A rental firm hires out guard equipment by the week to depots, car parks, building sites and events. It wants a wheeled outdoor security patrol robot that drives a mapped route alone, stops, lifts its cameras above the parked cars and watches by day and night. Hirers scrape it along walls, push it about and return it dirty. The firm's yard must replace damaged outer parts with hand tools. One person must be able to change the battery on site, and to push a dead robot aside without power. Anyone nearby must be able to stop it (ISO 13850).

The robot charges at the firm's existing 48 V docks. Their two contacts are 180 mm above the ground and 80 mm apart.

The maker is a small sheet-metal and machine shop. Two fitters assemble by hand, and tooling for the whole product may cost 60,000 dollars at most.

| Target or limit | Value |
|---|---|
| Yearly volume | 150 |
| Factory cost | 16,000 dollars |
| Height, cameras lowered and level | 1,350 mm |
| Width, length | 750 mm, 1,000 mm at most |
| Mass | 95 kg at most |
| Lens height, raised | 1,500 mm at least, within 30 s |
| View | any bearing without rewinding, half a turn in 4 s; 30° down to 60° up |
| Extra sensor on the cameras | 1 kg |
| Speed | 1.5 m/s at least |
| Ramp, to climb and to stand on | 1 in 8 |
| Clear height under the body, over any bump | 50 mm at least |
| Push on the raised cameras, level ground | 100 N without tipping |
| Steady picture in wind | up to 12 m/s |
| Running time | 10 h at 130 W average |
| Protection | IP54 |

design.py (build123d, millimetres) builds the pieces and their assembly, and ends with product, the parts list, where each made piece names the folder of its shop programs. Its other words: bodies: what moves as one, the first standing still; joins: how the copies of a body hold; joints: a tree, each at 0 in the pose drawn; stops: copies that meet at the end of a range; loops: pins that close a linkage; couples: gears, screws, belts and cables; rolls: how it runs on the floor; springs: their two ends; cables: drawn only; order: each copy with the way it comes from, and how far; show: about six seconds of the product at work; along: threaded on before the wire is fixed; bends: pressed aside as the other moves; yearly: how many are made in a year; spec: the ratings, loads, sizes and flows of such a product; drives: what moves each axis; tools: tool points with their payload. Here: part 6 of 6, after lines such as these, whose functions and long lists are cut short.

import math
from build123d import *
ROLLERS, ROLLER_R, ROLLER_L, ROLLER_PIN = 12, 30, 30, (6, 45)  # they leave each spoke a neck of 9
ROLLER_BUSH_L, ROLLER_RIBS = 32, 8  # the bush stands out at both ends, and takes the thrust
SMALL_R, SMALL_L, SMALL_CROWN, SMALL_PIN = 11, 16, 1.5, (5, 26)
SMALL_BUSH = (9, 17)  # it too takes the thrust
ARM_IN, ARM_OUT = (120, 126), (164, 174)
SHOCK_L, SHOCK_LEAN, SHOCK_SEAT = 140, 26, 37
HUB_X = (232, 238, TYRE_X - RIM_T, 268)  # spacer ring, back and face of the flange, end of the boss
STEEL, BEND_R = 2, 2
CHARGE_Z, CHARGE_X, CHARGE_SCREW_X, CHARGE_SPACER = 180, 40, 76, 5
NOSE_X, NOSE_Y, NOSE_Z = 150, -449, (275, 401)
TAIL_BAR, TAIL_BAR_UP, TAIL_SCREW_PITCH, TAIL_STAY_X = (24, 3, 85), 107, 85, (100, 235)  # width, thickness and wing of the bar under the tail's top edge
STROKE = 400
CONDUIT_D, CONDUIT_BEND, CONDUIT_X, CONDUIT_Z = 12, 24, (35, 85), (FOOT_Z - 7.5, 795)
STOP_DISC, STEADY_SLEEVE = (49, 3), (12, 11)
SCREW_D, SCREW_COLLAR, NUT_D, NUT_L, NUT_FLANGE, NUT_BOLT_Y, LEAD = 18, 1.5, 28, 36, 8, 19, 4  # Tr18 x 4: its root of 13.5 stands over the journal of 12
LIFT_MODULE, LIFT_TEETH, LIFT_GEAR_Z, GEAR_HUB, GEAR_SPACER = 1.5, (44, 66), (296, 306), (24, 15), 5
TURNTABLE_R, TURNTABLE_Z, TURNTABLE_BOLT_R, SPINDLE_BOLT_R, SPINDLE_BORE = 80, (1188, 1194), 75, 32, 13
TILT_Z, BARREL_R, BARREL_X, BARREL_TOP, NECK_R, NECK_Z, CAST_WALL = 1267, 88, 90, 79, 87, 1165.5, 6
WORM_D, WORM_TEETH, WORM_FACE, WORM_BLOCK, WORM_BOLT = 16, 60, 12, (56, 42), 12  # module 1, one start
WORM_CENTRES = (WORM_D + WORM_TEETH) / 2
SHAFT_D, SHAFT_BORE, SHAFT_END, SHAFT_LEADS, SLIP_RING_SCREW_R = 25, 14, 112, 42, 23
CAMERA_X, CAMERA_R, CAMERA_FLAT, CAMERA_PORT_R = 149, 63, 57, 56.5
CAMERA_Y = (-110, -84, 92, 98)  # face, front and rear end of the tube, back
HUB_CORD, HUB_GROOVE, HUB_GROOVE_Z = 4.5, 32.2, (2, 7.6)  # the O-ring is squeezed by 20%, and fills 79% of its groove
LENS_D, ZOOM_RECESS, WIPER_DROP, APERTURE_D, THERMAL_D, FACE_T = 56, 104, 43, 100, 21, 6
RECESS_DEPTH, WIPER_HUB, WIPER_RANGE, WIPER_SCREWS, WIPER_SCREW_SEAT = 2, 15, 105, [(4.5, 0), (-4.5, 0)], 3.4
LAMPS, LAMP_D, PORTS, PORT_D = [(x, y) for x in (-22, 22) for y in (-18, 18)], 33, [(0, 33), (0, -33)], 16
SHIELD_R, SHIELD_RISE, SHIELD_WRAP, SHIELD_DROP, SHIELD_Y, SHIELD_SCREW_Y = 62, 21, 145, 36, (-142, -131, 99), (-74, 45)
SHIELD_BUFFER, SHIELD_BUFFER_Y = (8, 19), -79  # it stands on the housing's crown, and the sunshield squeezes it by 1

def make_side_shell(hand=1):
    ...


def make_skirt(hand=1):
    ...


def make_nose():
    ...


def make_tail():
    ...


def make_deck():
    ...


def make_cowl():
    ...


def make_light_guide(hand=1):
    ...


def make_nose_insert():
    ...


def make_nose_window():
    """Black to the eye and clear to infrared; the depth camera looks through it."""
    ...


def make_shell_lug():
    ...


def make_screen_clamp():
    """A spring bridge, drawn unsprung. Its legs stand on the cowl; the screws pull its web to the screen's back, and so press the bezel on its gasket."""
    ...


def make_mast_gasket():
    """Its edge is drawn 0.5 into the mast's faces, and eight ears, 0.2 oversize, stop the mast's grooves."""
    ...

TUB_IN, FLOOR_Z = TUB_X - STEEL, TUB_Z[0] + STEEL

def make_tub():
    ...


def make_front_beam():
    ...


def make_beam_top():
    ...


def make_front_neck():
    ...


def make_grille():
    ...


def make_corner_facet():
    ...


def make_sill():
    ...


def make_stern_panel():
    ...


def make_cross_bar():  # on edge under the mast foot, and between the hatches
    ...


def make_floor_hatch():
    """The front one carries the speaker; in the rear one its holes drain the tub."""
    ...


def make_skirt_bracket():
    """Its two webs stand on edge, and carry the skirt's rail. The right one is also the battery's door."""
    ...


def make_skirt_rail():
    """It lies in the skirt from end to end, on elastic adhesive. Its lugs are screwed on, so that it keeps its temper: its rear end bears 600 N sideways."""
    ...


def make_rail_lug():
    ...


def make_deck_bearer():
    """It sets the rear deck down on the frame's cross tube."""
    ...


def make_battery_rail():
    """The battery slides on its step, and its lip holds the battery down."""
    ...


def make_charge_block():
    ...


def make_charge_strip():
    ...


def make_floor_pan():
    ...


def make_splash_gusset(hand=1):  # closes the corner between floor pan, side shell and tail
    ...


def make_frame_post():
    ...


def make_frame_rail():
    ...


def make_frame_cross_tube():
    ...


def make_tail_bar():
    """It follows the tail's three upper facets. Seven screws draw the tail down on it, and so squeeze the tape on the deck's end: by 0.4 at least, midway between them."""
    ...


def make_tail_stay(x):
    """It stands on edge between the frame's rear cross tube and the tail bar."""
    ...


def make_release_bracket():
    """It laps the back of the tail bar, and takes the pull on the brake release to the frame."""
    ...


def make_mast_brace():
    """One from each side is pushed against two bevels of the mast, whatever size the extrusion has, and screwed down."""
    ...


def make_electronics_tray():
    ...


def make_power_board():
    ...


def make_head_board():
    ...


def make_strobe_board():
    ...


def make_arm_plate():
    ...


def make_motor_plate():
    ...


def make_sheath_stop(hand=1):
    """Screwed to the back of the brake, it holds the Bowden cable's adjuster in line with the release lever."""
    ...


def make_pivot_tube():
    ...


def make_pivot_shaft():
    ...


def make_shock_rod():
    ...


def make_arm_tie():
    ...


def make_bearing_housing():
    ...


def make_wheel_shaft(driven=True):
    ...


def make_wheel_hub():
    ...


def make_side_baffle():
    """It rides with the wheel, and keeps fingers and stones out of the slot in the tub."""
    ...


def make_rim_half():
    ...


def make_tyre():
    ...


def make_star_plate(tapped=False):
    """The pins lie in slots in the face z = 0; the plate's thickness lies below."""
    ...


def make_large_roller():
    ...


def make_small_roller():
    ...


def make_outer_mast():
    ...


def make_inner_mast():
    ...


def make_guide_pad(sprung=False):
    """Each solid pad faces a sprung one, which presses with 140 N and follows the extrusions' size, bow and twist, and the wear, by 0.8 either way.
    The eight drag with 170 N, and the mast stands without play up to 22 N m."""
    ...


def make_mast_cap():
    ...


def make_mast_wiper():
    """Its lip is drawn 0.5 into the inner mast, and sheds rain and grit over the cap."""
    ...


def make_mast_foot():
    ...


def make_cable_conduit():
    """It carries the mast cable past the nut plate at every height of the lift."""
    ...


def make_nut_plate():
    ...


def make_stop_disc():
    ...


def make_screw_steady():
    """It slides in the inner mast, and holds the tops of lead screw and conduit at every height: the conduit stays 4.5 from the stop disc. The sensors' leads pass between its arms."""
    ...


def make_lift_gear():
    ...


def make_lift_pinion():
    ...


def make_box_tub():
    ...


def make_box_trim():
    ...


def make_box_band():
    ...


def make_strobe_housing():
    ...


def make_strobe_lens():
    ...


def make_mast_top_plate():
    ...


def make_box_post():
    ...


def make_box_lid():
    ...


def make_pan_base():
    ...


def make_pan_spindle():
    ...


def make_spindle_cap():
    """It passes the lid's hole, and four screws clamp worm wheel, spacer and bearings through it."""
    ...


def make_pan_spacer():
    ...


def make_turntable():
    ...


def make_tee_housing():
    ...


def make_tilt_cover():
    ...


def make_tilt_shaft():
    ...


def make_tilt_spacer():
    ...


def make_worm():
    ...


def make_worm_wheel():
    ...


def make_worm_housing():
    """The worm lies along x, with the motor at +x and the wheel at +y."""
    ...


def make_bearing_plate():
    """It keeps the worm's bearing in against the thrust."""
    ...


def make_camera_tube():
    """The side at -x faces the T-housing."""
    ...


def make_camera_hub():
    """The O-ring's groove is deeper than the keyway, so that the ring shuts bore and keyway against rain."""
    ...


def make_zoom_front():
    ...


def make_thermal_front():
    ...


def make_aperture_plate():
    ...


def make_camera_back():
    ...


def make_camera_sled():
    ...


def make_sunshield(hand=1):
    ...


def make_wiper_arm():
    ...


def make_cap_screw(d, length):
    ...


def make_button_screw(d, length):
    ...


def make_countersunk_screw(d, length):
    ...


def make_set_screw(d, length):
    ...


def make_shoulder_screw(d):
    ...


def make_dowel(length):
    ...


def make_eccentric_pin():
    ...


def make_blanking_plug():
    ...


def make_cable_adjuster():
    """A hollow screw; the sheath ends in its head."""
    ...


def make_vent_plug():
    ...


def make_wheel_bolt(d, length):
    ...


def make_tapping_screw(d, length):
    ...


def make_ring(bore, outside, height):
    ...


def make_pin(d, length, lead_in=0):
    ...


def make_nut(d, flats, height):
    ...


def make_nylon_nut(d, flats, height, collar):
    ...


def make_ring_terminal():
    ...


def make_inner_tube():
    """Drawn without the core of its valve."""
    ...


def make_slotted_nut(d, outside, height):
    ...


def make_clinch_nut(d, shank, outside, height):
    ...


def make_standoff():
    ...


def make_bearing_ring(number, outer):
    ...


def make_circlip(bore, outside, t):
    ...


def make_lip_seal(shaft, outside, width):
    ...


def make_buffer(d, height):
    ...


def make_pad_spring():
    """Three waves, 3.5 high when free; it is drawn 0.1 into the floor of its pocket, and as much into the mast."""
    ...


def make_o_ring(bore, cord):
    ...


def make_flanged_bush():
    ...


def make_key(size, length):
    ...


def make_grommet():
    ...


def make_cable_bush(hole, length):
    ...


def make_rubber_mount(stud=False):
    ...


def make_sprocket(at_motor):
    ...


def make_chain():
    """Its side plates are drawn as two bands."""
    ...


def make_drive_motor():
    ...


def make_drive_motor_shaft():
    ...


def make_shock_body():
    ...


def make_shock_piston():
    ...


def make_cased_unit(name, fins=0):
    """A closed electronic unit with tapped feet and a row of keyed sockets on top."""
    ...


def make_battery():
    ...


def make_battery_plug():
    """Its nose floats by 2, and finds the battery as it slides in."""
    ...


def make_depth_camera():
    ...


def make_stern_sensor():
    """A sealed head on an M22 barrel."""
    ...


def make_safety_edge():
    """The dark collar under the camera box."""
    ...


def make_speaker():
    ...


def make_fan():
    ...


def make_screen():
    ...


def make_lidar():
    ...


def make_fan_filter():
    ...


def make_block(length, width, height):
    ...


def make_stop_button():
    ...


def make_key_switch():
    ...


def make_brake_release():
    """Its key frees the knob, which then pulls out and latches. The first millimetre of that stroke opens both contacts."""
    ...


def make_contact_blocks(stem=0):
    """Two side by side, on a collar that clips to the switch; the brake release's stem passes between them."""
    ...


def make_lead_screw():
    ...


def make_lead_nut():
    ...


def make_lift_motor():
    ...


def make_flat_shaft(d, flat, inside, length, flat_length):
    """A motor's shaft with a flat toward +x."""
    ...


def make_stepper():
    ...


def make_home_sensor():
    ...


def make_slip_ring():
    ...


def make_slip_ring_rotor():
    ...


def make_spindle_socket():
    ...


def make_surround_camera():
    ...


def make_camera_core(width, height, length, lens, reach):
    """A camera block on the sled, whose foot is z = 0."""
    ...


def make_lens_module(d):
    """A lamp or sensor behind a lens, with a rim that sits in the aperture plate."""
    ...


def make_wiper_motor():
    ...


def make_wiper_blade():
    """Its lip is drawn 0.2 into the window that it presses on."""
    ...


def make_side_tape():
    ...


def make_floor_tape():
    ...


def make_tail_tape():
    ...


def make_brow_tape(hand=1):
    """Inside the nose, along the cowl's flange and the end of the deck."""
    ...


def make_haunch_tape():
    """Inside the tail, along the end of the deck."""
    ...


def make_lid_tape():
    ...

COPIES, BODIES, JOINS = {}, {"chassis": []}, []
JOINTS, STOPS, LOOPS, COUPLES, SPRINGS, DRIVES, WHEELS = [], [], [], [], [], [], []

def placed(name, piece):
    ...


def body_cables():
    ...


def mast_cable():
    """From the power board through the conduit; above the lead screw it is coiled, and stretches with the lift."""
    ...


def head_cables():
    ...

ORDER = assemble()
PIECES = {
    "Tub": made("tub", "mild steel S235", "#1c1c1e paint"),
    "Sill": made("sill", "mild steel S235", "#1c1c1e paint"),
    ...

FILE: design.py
if __name__ == "__main__":
    assembly = Compound(children=[
        *placed("Tub", make_tub()),  # Tub
        *placed("Sill", make_sill()),  # Sill
        *placed("Corner facet", make_corner_facet()),  # Corner facet
        *placed("Grille", make_grille()),  # Grille
        *placed("Beam top", make_beam_top()),  # Beam top
        *placed("Front beam", make_front_beam()),  # Front beam
        *placed("Front neck", make_front_neck()),  # Front neck
        *placed("Stern panel", make_stern_panel()),  # Stern panel
        *placed("Cross bar", make_cross_bar()),  # Cross bar
        *placed("Floor hatch", make_floor_hatch()),  # Floor hatch
        *placed("Skirt bracket", make_skirt_bracket()),  # Skirt bracket
        *placed("Skirt rail", make_skirt_rail()),  # Skirt rail
        *placed("Rail lug", make_rail_lug()),  # Rail lug
        *placed("Battery rail", make_battery_rail()),  # Battery rail
        *placed("Charge block", make_charge_block()),  # Charge block
        *placed("Charge strip", make_charge_strip()),  # Charge strip
        *placed("Floor pan", make_floor_pan()),  # Floor pan
        *placed("Left splash gusset", make_splash_gusset(1)),  # Left splash gusset
        *placed("Right splash gusset", make_splash_gusset(-1)),  # Right splash gusset
        *placed("Frame post", make_frame_post()),  # Frame post
        *placed("Frame rail", make_frame_rail()),  # Frame rail
        *placed("Frame cross tube", make_frame_cross_tube()),  # Frame cross tube
        *placed("Tail bar", make_tail_bar()),  # Tail bar
        *placed("Inner tail stay", make_tail_stay(TAIL_STAY_X[0])),  # Inner tail stay
        *placed("Outer tail stay", make_tail_stay(TAIL_STAY_X[1])),  # Outer tail stay
        *placed("Release bracket", make_release_bracket()),  # Release bracket
        *placed("Mast brace", make_mast_brace()),  # Mast brace
        *placed("Electronics tray", make_electronics_tray()),  # Electronics tray
        *placed("Power board", make_power_board()),  # Power board
        *placed("Head board", make_head_board()),  # Head board
        *placed("Strobe board", make_strobe_board()),  # Strobe board
        *placed("Left side shell", make_side_shell(1)),  # Left side shell
        *placed("Right side shell", make_side_shell(-1)),  # Right side shell
        *placed("Left skirt", make_skirt(1)),  # Left skirt
        *placed("Right skirt", make_skirt(-1)),  # Right skirt
        *placed("Nose", make_nose()),  # Nose
        *placed("Tail", make_tail()),  # Tail
        *placed("Deck", make_deck()),  # Deck
        *placed("Deck bearer", make_deck_bearer()),  # Deck bearer
        *placed("Cowl", make_cowl()),  # Cowl
        *placed("Left light guide", make_light_guide(1)),  # Left light guide
        *placed("Right light guide", make_light_guide(-1)),  # Right light guide
        *placed("Nose insert", make_nose_insert()),  # Nose insert
        *placed("Nose window", make_nose_window()),  # Nose window
        *placed("Shell lug", make_shell_lug()),  # Shell lug
        *placed("Screen clamp", make_screen_clamp()),  # Screen clamp
        *placed("Mast gasket", make_mast_gasket()),  # Mast gasket
        *placed("Arm plate", make_arm_plate()),  # Arm plate
        *placed("Motor plate", make_motor_plate()),  # Motor plate
        *placed("Left sheath stop", make_sheath_stop(1)),  # Left sheath stop
        *placed("Right sheath stop", make_sheath_stop(-1)),  # Right sheath stop
        *placed("Pivot tube", make_pivot_tube()),  # Pivot tube
        *placed("Pivot shaft", make_pivot_shaft()),  # Pivot shaft
        *placed("Shock rod", make_shock_rod()),  # Shock rod
        *placed("Arm tie", make_arm_tie()),  # Arm tie
        *placed("Bearing housing", make_bearing_housing()),  # Bearing housing
        *placed("Drive shaft", make_wheel_shaft(True)),  # Drive shaft
        *placed("Rear shaft", make_wheel_shaft(False)),  # Rear shaft
        *placed("Wheel hub", make_wheel_hub()),  # Wheel hub
        *placed("Side baffle", make_side_baffle()),  # Side baffle
        *placed("Rim half", make_rim_half()),  # Rim half
        *placed("Inner star", make_star_plate(True)),  # Inner star
        *placed("Outer star", make_star_plate(False)),  # Outer star
        *placed("Large roller", make_large_roller()),  # Large roller
        *placed("Small roller", make_small_roller()),  # Small roller
        *placed("Outer mast", make_outer_mast()),  # Outer mast
        *placed("Inner mast", make_inner_mast()),  # Inner mast
        *placed("Guide pad", make_guide_pad()),  # Guide pad
        *placed("Sprung pad", make_guide_pad(True)),  # Sprung pad
        *placed("Mast cap", make_mast_cap()),  # Mast cap
        *placed("Mast wiper", make_mast_wiper()),  # Mast wiper
        *placed("Mast foot", make_mast_foot()),  # Mast foot
        *placed("Nut plate", make_nut_plate()),  # Nut plate
        *placed("Stop disc", make_stop_disc()),  # Stop disc
        *placed("Screw steady", make_screw_steady()),  # Screw steady
        *placed("Cable conduit", make_cable_conduit()),  # Cable conduit
        *placed("Lift gear", make_lift_gear()),  # Lift gear
        *placed("Lift pinion", make_lift_pinion()),  # Lift pinion
        *placed("Box tub", make_box_tub()),  # Box tub
        *placed("Box trim", make_box_trim()),  # Box trim
        *placed("Box band", make_box_band()),  # Box band
        *placed("Strobe housing", make_strobe_housing()),  # Strobe housing
        *placed("Red strobe lens", make_strobe_lens()),  # Red strobe lens
        *placed("Blue strobe lens", make_strobe_lens()),  # Blue strobe lens
        *placed("Mast top plate", make_mast_top_plate()),  # Mast top plate
        *placed("Box post", make_box_post()),  # Box post
        *placed("Box lid", make_box_lid()),  # Box lid
        *placed("Pan base", make_pan_base()),  # Pan base
        *placed("Pan spindle", make_pan_spindle()),  # Pan spindle
        *placed("Spindle cap", make_spindle_cap()),  # Spindle cap
        *placed("Pan spacer", make_pan_spacer()),  # Pan spacer
        *placed("Turntable", make_turntable()),  # Turntable
        *placed("Tee housing", make_tee_housing()),  # Tee housing
        *placed("Tilt cover", make_tilt_cover()),  # Tilt cover
        *placed("Tilt shaft", make_tilt_shaft()),  # Tilt shaft
        *placed("Tilt spacer", make_tilt_spacer()),  # Tilt spacer
        *placed("Worm", make_worm()),  # Worm
        *placed("Worm wheel", make_worm_wheel()),  # Worm wheel
        *placed("Worm housing", make_worm_housing()),  # Worm housing
        *placed("Bearing plate", make_bearing_plate()),  # Bearing plate
        *placed("Camera tube", make_camera_tube()),  # Camera tube
        *placed("Camera hub", make_camera_hub()),  # Camera hub
        *placed("Zoom front", make_zoom_front()),  # Zoom front
        *placed("Thermal front", make_thermal_front()),  # Thermal front
        *placed("Aperture plate", make_aperture_plate()),  # Aperture plate
        *placed("Camera back", make_camera_back()),  # Camera back
        *placed("Camera sled", make_camera_sled()),  # Camera sled
        *placed("Left sunshield", make_sunshield(1)),  # Left sunshield
        *placed("Right sunshield", make_sunshield(-1)),  # Right sunshield
        *placed("Wiper arm", make_wiper_arm()),  # Wiper arm
        *placed("Tyre", make_tyre()),  # Tyre
        *placed("Inner tube", make_inner_tube()),  # Inner tube
        *placed("Drive motor", make_drive_motor()),  # Drive motor
        *placed("Drive motor shaft", make_drive_motor_shaft()),  # Drive motor shaft
        *placed("Motor sprocket", make_sprocket(True)),  # Motor sprocket
        *placed("Wheel sprocket", make_sprocket(False)),  # Wheel sprocket
        *placed("Drive chain", make_chain()),  # Drive chain
        *placed("Sprocket washer", make_ring(6.6, 22, 2)),  # Sprocket washer
        *placed("Shock body", make_shock_body()),  # Shock body
        *placed("Shock piston", make_shock_piston()),  # Shock piston
        *placed("Shock spring", make_ring(26, 36, SHOCK_L - 2 * SHOCK_SEAT)),  # Shock spring
        *placed("Shock spacer", make_ring(12.2, 16, TUB_IN - ARM_OUT[0])),  # Shock spacer
        *placed("Pivot bush", make_flanged_bush()),  # Pivot bush
        *placed("Roller bush", make_ring(ROLLER_PIN[0] + 0.06, 8, ROLLER_BUSH_L)),  # Roller bush
        *placed("Small roller bush", make_ring(SMALL_PIN[0] + 0.06, *SMALL_BUSH)),  # Small roller bush
        *placed("Large roller pin", make_pin(*ROLLER_PIN, 0.5)),  # Large roller pin
        *placed("Small roller pin", make_pin(*SMALL_PIN, 0.5)),  # Small roller pin
        *placed("Hub washer", make_ring(17, 30, 3)),  # Hub washer
        *placed("Hub spacer", make_ring(20.1, 27, HUB_X[1] - HUB_X[0])),  # Hub spacer
        *placed("Hub nut", make_nylon_nut(16, 24, 10.5, 5.5)),  # Hub nut
        *placed("Lock nut M5", make_nylon_nut(5, 8, 4.7, 1.5)),  # Lock nut M5
        *placed("Sensor nut", make_nut(8, 13, 4)),  # Sensor nut
        *placed("Thin nut M6", make_nut(6, 10, 3)),  # Thin nut M6
        *placed("Cable adjuster", make_cable_adjuster()),  # Cable adjuster
        *placed("Wedge lock washer", make_ring(6.5, 10.8, 1.8)),  # Wedge lock washer
        *placed("Sealing washer", make_ring(5.3, 16, 2)),  # Sealing washer
        *placed("Contact spacer", make_ring(5.3, 10, CHARGE_SPACER)),  # Contact spacer
        *placed("Ring terminal", make_ring_terminal()),  # Ring terminal
        *placed("Nut M5", make_nut(5, 8, 4.7)),  # Nut M5
        *placed("Weld nut M8", make_nut(8, 14, 6.5)),  # Weld nut M8
        *placed("Clinch nut M6", make_clinch_nut(6, 8.75, 11, 4)),  # Clinch nut M6
        *placed("Clinch nut M5", make_clinch_nut(5, 6.4, 8.7, 2)),  # Clinch nut M5
        *placed("Clinch standoff", make_ring(3, 4.2, 10)),  # Clinch standoff
        *placed("Board standoff", make_standoff()),  # Board standoff
        *placed("Lock nut KM1", make_slotted_nut(12, 22, 4)),  # Lock nut KM1
        *placed("Panel nut", make_slotted_nut(22, 29, 6)),  # Panel nut
        *placed("Bearing 608 inner ring", make_bearing_ring("608", False)),  # Bearing 608 inner ring
        *placed("Bearing 608 outer ring", make_bearing_ring("608", True)),  # Bearing 608 outer ring
        *placed("Bearing 6001 inner ring", make_bearing_ring("6001", False)),  # Bearing 6001 inner ring
        *placed("Bearing 6001 outer ring", make_bearing_ring("6001", True)),  # Bearing 6001 outer ring
        *placed("Bearing 6004 inner ring", make_bearing_ring("6004", False)),  # Bearing 6004 inner ring
        *placed("Bearing 6004 outer ring", make_bearing_ring("6004", True)),  # Bearing 6004 outer ring
        *placed("Bearing 6005 inner ring", make_bearing_ring("6005", False)),  # Bearing 6005 inner ring
        *placed("Bearing 6005 outer ring", make_bearing_ring("6005", True)),  # Bearing 6005 outer ring
        *placed("Bearing 6008 inner ring", make_bearing_ring("6008", False)),  # Bearing 6008 inner ring
        *placed("Bearing 6008 outer ring", make_bearing_ring("6008", True)),  # Bearing 6008 outer ring
        *placed("Circlip 42", make_circlip(36.5, 44.5, 1.75)),  # Circlip 42
        *placed("Circlip 68", make_circlip(60, 71, 2.5)),  # Circlip 68
        *placed("Tilt seal", make_lip_seal(25, 40, 7)),  # Tilt seal
        *placed("Pan seal", make_lip_seal(50, 72, 8)),  # Pan seal
        *placed("Hub seal", make_o_ring(SHAFT_D, HUB_CORD)),  # Hub seal
        *placed("Vent plug", make_vent_plug()),  # Vent plug
        *placed("Key 4x12", make_key(4, 12)),  # Key 4x12
        *placed("Key 5x20", make_key(5, 20)),  # Key 5x20
        *placed("Key 5x25", make_key(5, 25)),  # Key 5x25
        *placed("Key 6x10", make_key(6, 10)),  # Key 6x10
        *placed("Key 6x20", make_key(6, 20)),  # Key 6x20
        *placed("Dowel", make_dowel(10)),  # Dowel
        *placed("Stop pin", make_dowel(20)),  # Stop pin
        *placed("Eccentric pin", make_eccentric_pin()),  # Eccentric pin
        *placed("Worm washer", make_ring(4.3, 12, 1)),  # Worm washer
        *placed("Grommet", make_grommet()),  # Grommet
        *placed("Blanking plug", make_blanking_plug()),  # Blanking plug
        *placed("Conduit bush", make_cable_bush(CONDUIT_D - 2, 5)),  # Conduit bush
        *placed("Cable bush", make_cable_bush(12, 6)),  # Cable bush
        *placed("Tray mount", make_rubber_mount()),  # Tray mount
        *placed("Lift buffer", make_rubber_mount(True)),  # Lift buffer
        *placed("Battery", make_battery()),  # Battery
        *placed("Battery plug", make_battery_plug()),  # Battery plug
        *placed("Side tape", make_side_tape()),  # Side tape
        *placed("Floor tape", make_floor_tape()),  # Floor tape
        *placed("Tail tape", make_tail_tape()),  # Tail tape
        *placed("Lid tape", make_lid_tape()),  # Lid tape
        *placed("Left brow tape", make_brow_tape(1)),  # Left brow tape
        *placed("Right brow tape", make_brow_tape(-1)),  # Right brow tape
        *placed("Haunch tape", make_haunch_tape()),  # Haunch tape
        *placed("Cowl lip tape", make_block(2 * NOSE_X - 2, 6, 12)),  # Cowl lip tape
        *placed("Release seal", make_ring(30, 44, 4.5)),  # Release seal
        *placed("Servo driver", make_cased_unit("Servo driver", 6)),  # Servo driver
        *placed("Contactor", make_cased_unit("Contactor")),  # Contactor
        *placed("Precharge relay", make_cased_unit("Precharge relay")),  # Precharge relay
        *placed("Main fuse", make_cased_unit("Main fuse")),  # Main fuse
        *placed("Branch fuse", make_cased_unit("Branch fuse")),  # Branch fuse
        *placed("Driver fuse", make_cased_unit("Driver fuse")),  # Driver fuse
        *placed("Converter 24 V", make_cased_unit("Converter 24 V", 6)),  # Converter 24 V
        *placed("Converter 12 V", make_cased_unit("Converter 12 V", 6)),  # Converter 12 V
        *placed("Router", make_cased_unit("Router")),  # Router
        *placed("Computer", make_cased_unit("Computer", 10)),  # Computer
        *placed("Antenna", make_block(90, 20, 2)),  # Antenna
        *placed("Speaker", make_speaker()),  # Speaker
        *placed("Fan", make_fan()),  # Fan
        *placed("Fan filter", make_fan_filter()),  # Fan filter
        *placed("Grille mat", make_block(190, 56, 4)),  # Grille mat
        *placed("Screen", make_screen()),  # Screen
        *placed("Lidar", make_lidar()),  # Lidar

        *placed("Depth camera", make_depth_camera()),  # Depth camera
        *placed("Ultrasonic sensor", make_stern_sensor()),  # Ultrasonic sensor
        *placed("Dock sensor", make_stern_sensor()),  # Dock sensor
        *placed("Light strip", make_block(130, 6, 2)),  # Light strip
        *placed("Stop button", make_stop_button()),  # Stop button
        *placed("Stop button contacts", make_contact_blocks()),  # Stop button contacts
        *placed("Key switch", make_key_switch()),  # Key switch
        *placed("Key switch contacts", make_contact_blocks()),  # Key switch contacts
        *placed("Brake release", make_brake_release()),  # Brake release
        *placed("Brake release contacts", make_contact_blocks(14.4)),  # Brake release contacts
        *placed("Lead screw", make_lead_screw()),  # Lead screw
        *placed("Lead nut", make_lead_nut()),  # Lead nut
        *placed("Thrust collar", make_ring(12.05, 17, SCREW_COLLAR)),  # Thrust collar
        *placed("Gear spacer", make_ring(12.05, 17, GEAR_SPACER)),  # Gear spacer
        *placed("Steady sleeve", make_ring(6.2, *STEADY_SLEEVE)),  # Steady sleeve
        *placed("Steady washer", make_ring(6.6, 22, 2)),  # Steady washer
        *placed("Pad spring", make_pad_spring()),  # Pad spring
        *placed("Lift motor", make_lift_motor()),  # Lift motor
        *placed("Lift motor shaft", make_flat_shaft(8, 7, 7.8, 20, 16)),  # Lift motor shaft
        *placed("Limit sensor", make_pin(8, 30)),  # Limit sensor
        *placed("Safety edge", make_safety_edge()),  # Safety edge
        *placed("Stepper motor", make_stepper()),  # Stepper motor
        *placed("Stepper shaft", make_flat_shaft(5, 4.5, 6.8, 24, 15)),  # Stepper shaft
        *placed("Home sensor", make_home_sensor()),  # Home sensor
        *placed("Drive spacer", make_ring(5.3, 10, TILT_Z - WORM_CENTRES - WORM_BLOCK[1] / 2 - TURNTABLE_Z[1])),  # Drive spacer
        *placed("Shield buffer", make_buffer(*SHIELD_BUFFER)),  # Shield buffer
        *placed("Shield spacer", make_ring(3.2, 8, SHIELD_R - STEEL - CAMERA_FLAT)),  # Shield spacer
        *placed("Slip ring", make_slip_ring()),  # Slip ring
        *placed("Slip ring rotor", make_slip_ring_rotor()),  # Slip ring rotor
        *placed("Spindle socket", make_spindle_socket()),  # Spindle socket
        *placed("Surround camera", make_surround_camera()),  # Surround camera
        *placed("Zoom block", make_camera_core(50, 60, 72, 46, 24)),  # Zoom block
        *placed("Thermal core", make_camera_core(34, 47, 58, 20, 22)),  # Thermal core
        *placed("Zoom window", make_pin(LENS_D, 2)),  # Zoom window
        *placed("Germanium window", make_pin(THERMAL_D - 0.2, 2)),  # Germanium window
        *placed("Infrared lamp", make_lens_module(LAMP_D)),  # Infrared lamp
        *placed("Light sensor", make_lens_module(PORT_D)),  # Light sensor
        *placed("Wiper motor", make_wiper_motor()),  # Wiper motor
        *placed("Wiper motor shaft", make_flat_shaft(3, 2.5, 3.2, 10, 8.5)),  # Wiper motor shaft
        *placed("Wiper blade", make_wiper_blade()),  # Wiper blade
        *placed("Wiper felt", make_ring(12.5, WIPER_HUB, 1)),  # Wiper felt
        *placed("Button screw M3x6", make_button_screw(3, 6)),  # Button screw M3x6
        *placed("Button screw M3x8", make_button_screw(3, 8)),  # Button screw M3x8
        *placed("Button screw M3x10", make_button_screw(3, 10)),  # Button screw M3x10
        *placed("Button screw M3x12", make_button_screw(3, 12)),  # Button screw M3x12
        *placed("Button screw M4x6", make_button_screw(4, 6)),  # Button screw M4x6
        *placed("Button screw M4x8", make_button_screw(4, 8)),  # Button screw M4x8
        *placed("Button screw M4x10", make_button_screw(4, 10)),  # Button screw M4x10
        *placed("Button screw M5x8", make_button_screw(5, 8)),  # Button screw M5x8
        *placed("Button screw M5x10", make_button_screw(5, 10)),  # Button screw M5x10
        *placed("Button screw M5x12", make_button_screw(5, 12)),  # Button screw M5x12
        *placed("Button screw M5x16", make_button_screw(5, 16)),  # Button screw M5x16
        *placed("Button screw M5x20", make_button_screw(5, 20)),  # Button screw M5x20
        *placed("Button screw M6x10", make_button_screw(6, 10)),  # Button screw M6x10
        *placed("Button screw M6x12", make_button_screw(6, 12)),  # Button screw M6x12
        *placed("Button screw M6x16", make_button_screw(6, 16)),  # Button screw M6x16
        *placed("Button screw M6x20", make_button_screw(6, 20)),  # Button screw M6x20
        *placed("Button screw M6x30", make_button_screw(6, 30)),  # Button screw M6x30
        *placed("Cap screw M1.6x4", make_cap_screw(1.6, 4)),  # Cap screw M1.6x4
        *placed("Cap screw M3x10", make_cap_screw(3, 10)),  # Cap screw M3x10
        *placed("Cap screw M3x30", make_cap_screw(3, 30)),  # Cap screw M3x30
        *placed("Cap screw M3x35", make_cap_screw(3, 35)),  # Cap screw M3x35
        *placed("Cap screw M4x16", make_cap_screw(4, 16)),  # Cap screw M4x16
        *placed("Cap screw M5x16", make_cap_screw(5, 16)),  # Cap screw M5x16
        *placed("Cap screw M5x25", make_cap_screw(5, 25)),  # Cap screw M5x25
        *placed("Cap screw M6x10", make_cap_screw(6, 10)),  # Cap screw M6x10
        *placed("Cap screw M6x16", make_cap_screw(6, 16)),  # Cap screw M6x16
        *placed("Cap screw M6x20", make_cap_screw(6, 20)),  # Cap screw M6x20
        *placed("Cap screw M8x30", make_cap_screw(8, 30)),  # Cap screw M8x30
        *placed("Shoulder screw M6", make_shoulder_screw(6)),  # Shoulder screw M6
        *placed("Shoulder screw M8", make_shoulder_screw(8)),  # Shoulder screw M8
        *placed("Countersunk screw M3x16", make_countersunk_screw(3, 16)),  # Countersunk screw M3x16
        *placed("Countersunk screw M4x12", make_countersunk_screw(4, 12)),  # Countersunk screw M4x12
        *placed("Countersunk screw M4x16", make_countersunk_screw(4, 16)),  # Countersunk screw M4x16
        *placed("Countersunk screw M5x12", make_countersunk_screw(5, 12)),  # Countersunk screw M5x12
        *placed("Countersunk screw M5x16", make_countersunk_screw(5, 16)),  # Countersunk screw M5x16
        *placed("Countersunk screw M5x20", make_countersunk_screw(5, 20)),  # Countersunk screw M5x20
        *placed("Countersunk screw M5x30", make_countersunk_screw(5, 30)),  # Countersunk screw M5x30
        *placed("Countersunk screw M5x35", make_countersunk_screw(5, 35)),  # Countersunk screw M5x35
        *placed("Set screw M3x4", make_set_screw(3, 4)),  # Set screw M3x4
        *placed("Set screw M4x6", make_set_screw(4, 6)),  # Set screw M4x6
        *placed("Set screw M5x10", make_set_screw(5, 10)),  # Set screw M5x10
        *placed("Tapping screw 2.2x6.5", make_tapping_screw(2.2, 6.5)),  # Tapping screw 2.2x6.5
        *placed("Tapping screw 2.9x9.5", make_tapping_screw(2.9, 9.5)),  # Tapping screw 2.9x9.5
        *placed("Wheel bolt M6x12", make_wheel_bolt(6, 12)),  # Wheel bolt M6x12
        *placed("Wheel bolt M6x25", make_wheel_bolt(6, 25)),  # Wheel bolt M6x25
    ])

product = {
    "name": "T1 security patrol robot",
    "yearly": 150,
    "pieces": PIECES,
    "bodies": BODIES,
    "joins": JOINS,
    "joints": JOINTS,
    "stops": STOPS,  # the limit sensors end the lift just short of its stops; the shocks' stops have rubber buffers inside
    "loops": LOOPS,
    "couples": COUPLES,
    "springs": SPRINGS,
    "bends": [["Wiper blade-1", "Zoom front-1"], ["Wiper blade-1", "Zoom window-1"], ["Mast wiper-1", "Inner mast-1"]],
    "drives": DRIVES,
    "tools": [{"on": "Thermal front-1", "at": [CAMERA_X, CAMERA_Y[0], TILT_Z], "payload_kg": 1}],
    "rolls": {"along": [0, -1, 0], "wheels": WHEELS},
    # But for the traction and charging cores, each cable is drawn as one round sheath with all its cores, supply and return; the plugs on it and the ties along it are left out
    # 48 V: battery, 30 Ah, through its plug to the fuse box behind the tail. One contact of the key switch wakes it. Its charging port has its own fuse, and is dead until it sees the dock's voltage.
    #   10 A fuses feed the converters. The 60 A fuse feeds the contactor; plus and return are single cores of 10 mm2, good for 70 A, from the battery's plug to the drivers' fuse box.
    #   There each servo driver (15 A rated, 30 A peak) has a 30 A fuse and a cable of 2 x 4 mm2, good for 35 A. The precharge relay fills the drivers' capacitors first, at 2.5 A.
    #   One hybrid cable takes phases, brake and encoder from each driver to its wheel motor. Drivers and brakes stop a wheel with 25 N m at most, 0.35 g; the robot tips at 0.6 g.
    # Stop circuit: one block of each stop button, in series, and the key's other contact feed the contactor's coil and the brakes; the second blocks, in series too, feed the drivers' safe torque off. The controller reads
    #   both channels and the contactor's mirror contact, and closes it again only on a new start with all three in agreement.
    #   The brake release lifts both brakes with no power at all, and needs its key. It has one NC block in each channel, so that the robot can't start or drive while it is out.
    # 24 V, 10 A: converter to the power board, which drives coil, precharge relay and lift motor (3.6 A, with its encoder), feeds fan and light strips through a 1 A fuse, and the brakes through the drivers' CAN cables.
    #   The mast cable takes 3 A, CAN, Ethernet and video to the head board. Either stop button also cuts the lift motor and both stepper drivers.
    #   The lift's last 40 mm down run at 6 mm/s. A finger on the mast cap trips the safety edge at 25 N, and the lift goes back up; with the edge's loop broken it doesn't come down.
    # 12 V, 15 A: converter to three 5 A fuses, for the router (which feeds the lidar) and the two computers (which feed screen, speaker, depth camera, ultrasonic sensors and dock receiver).
    # Head board, 12 V, 3 A and 5 V: two stepper drivers (1.5 A), wiper driver and its encoder, strobes, surround cameras, safety edge, limit and home sensors;
    #   the slip ring carries the tilt motor, its sensor, and the looms of both camera housings with their lamps and the wiper.
    #   Leads of unlike voltage or pin-out end in unlike plugs there: home sensor ZH 3, limit sensors XH 3, surround cameras PH 3, strobes PH 4.
    "cables": [*body_cables(), mast_cable(), *head_cables()],
    "order": ORDER,
    "show": [{"move": {"roll": 700}, "seconds": 1.5}, {"move": {"lift": STROKE}, "seconds": 1.5}, {"light": True, "seconds": 0.3}, {"move": {"pan": 70, "tilt": 60}, "seconds": 1},
             {"move": {"pan": -110, "tilt": -40, "wiper": WIPER_RANGE}, "seconds": 1.2}, {"move": {"pan": 0, "tilt": 0, "wiper": 0, "lift": 0}, "seconds": 1.2}],
    "spec": {"size": [None, None, 1350], "grams": 95000, "volts": 48, "watts": 130, "ip": 54, "run_hours": 10},
}
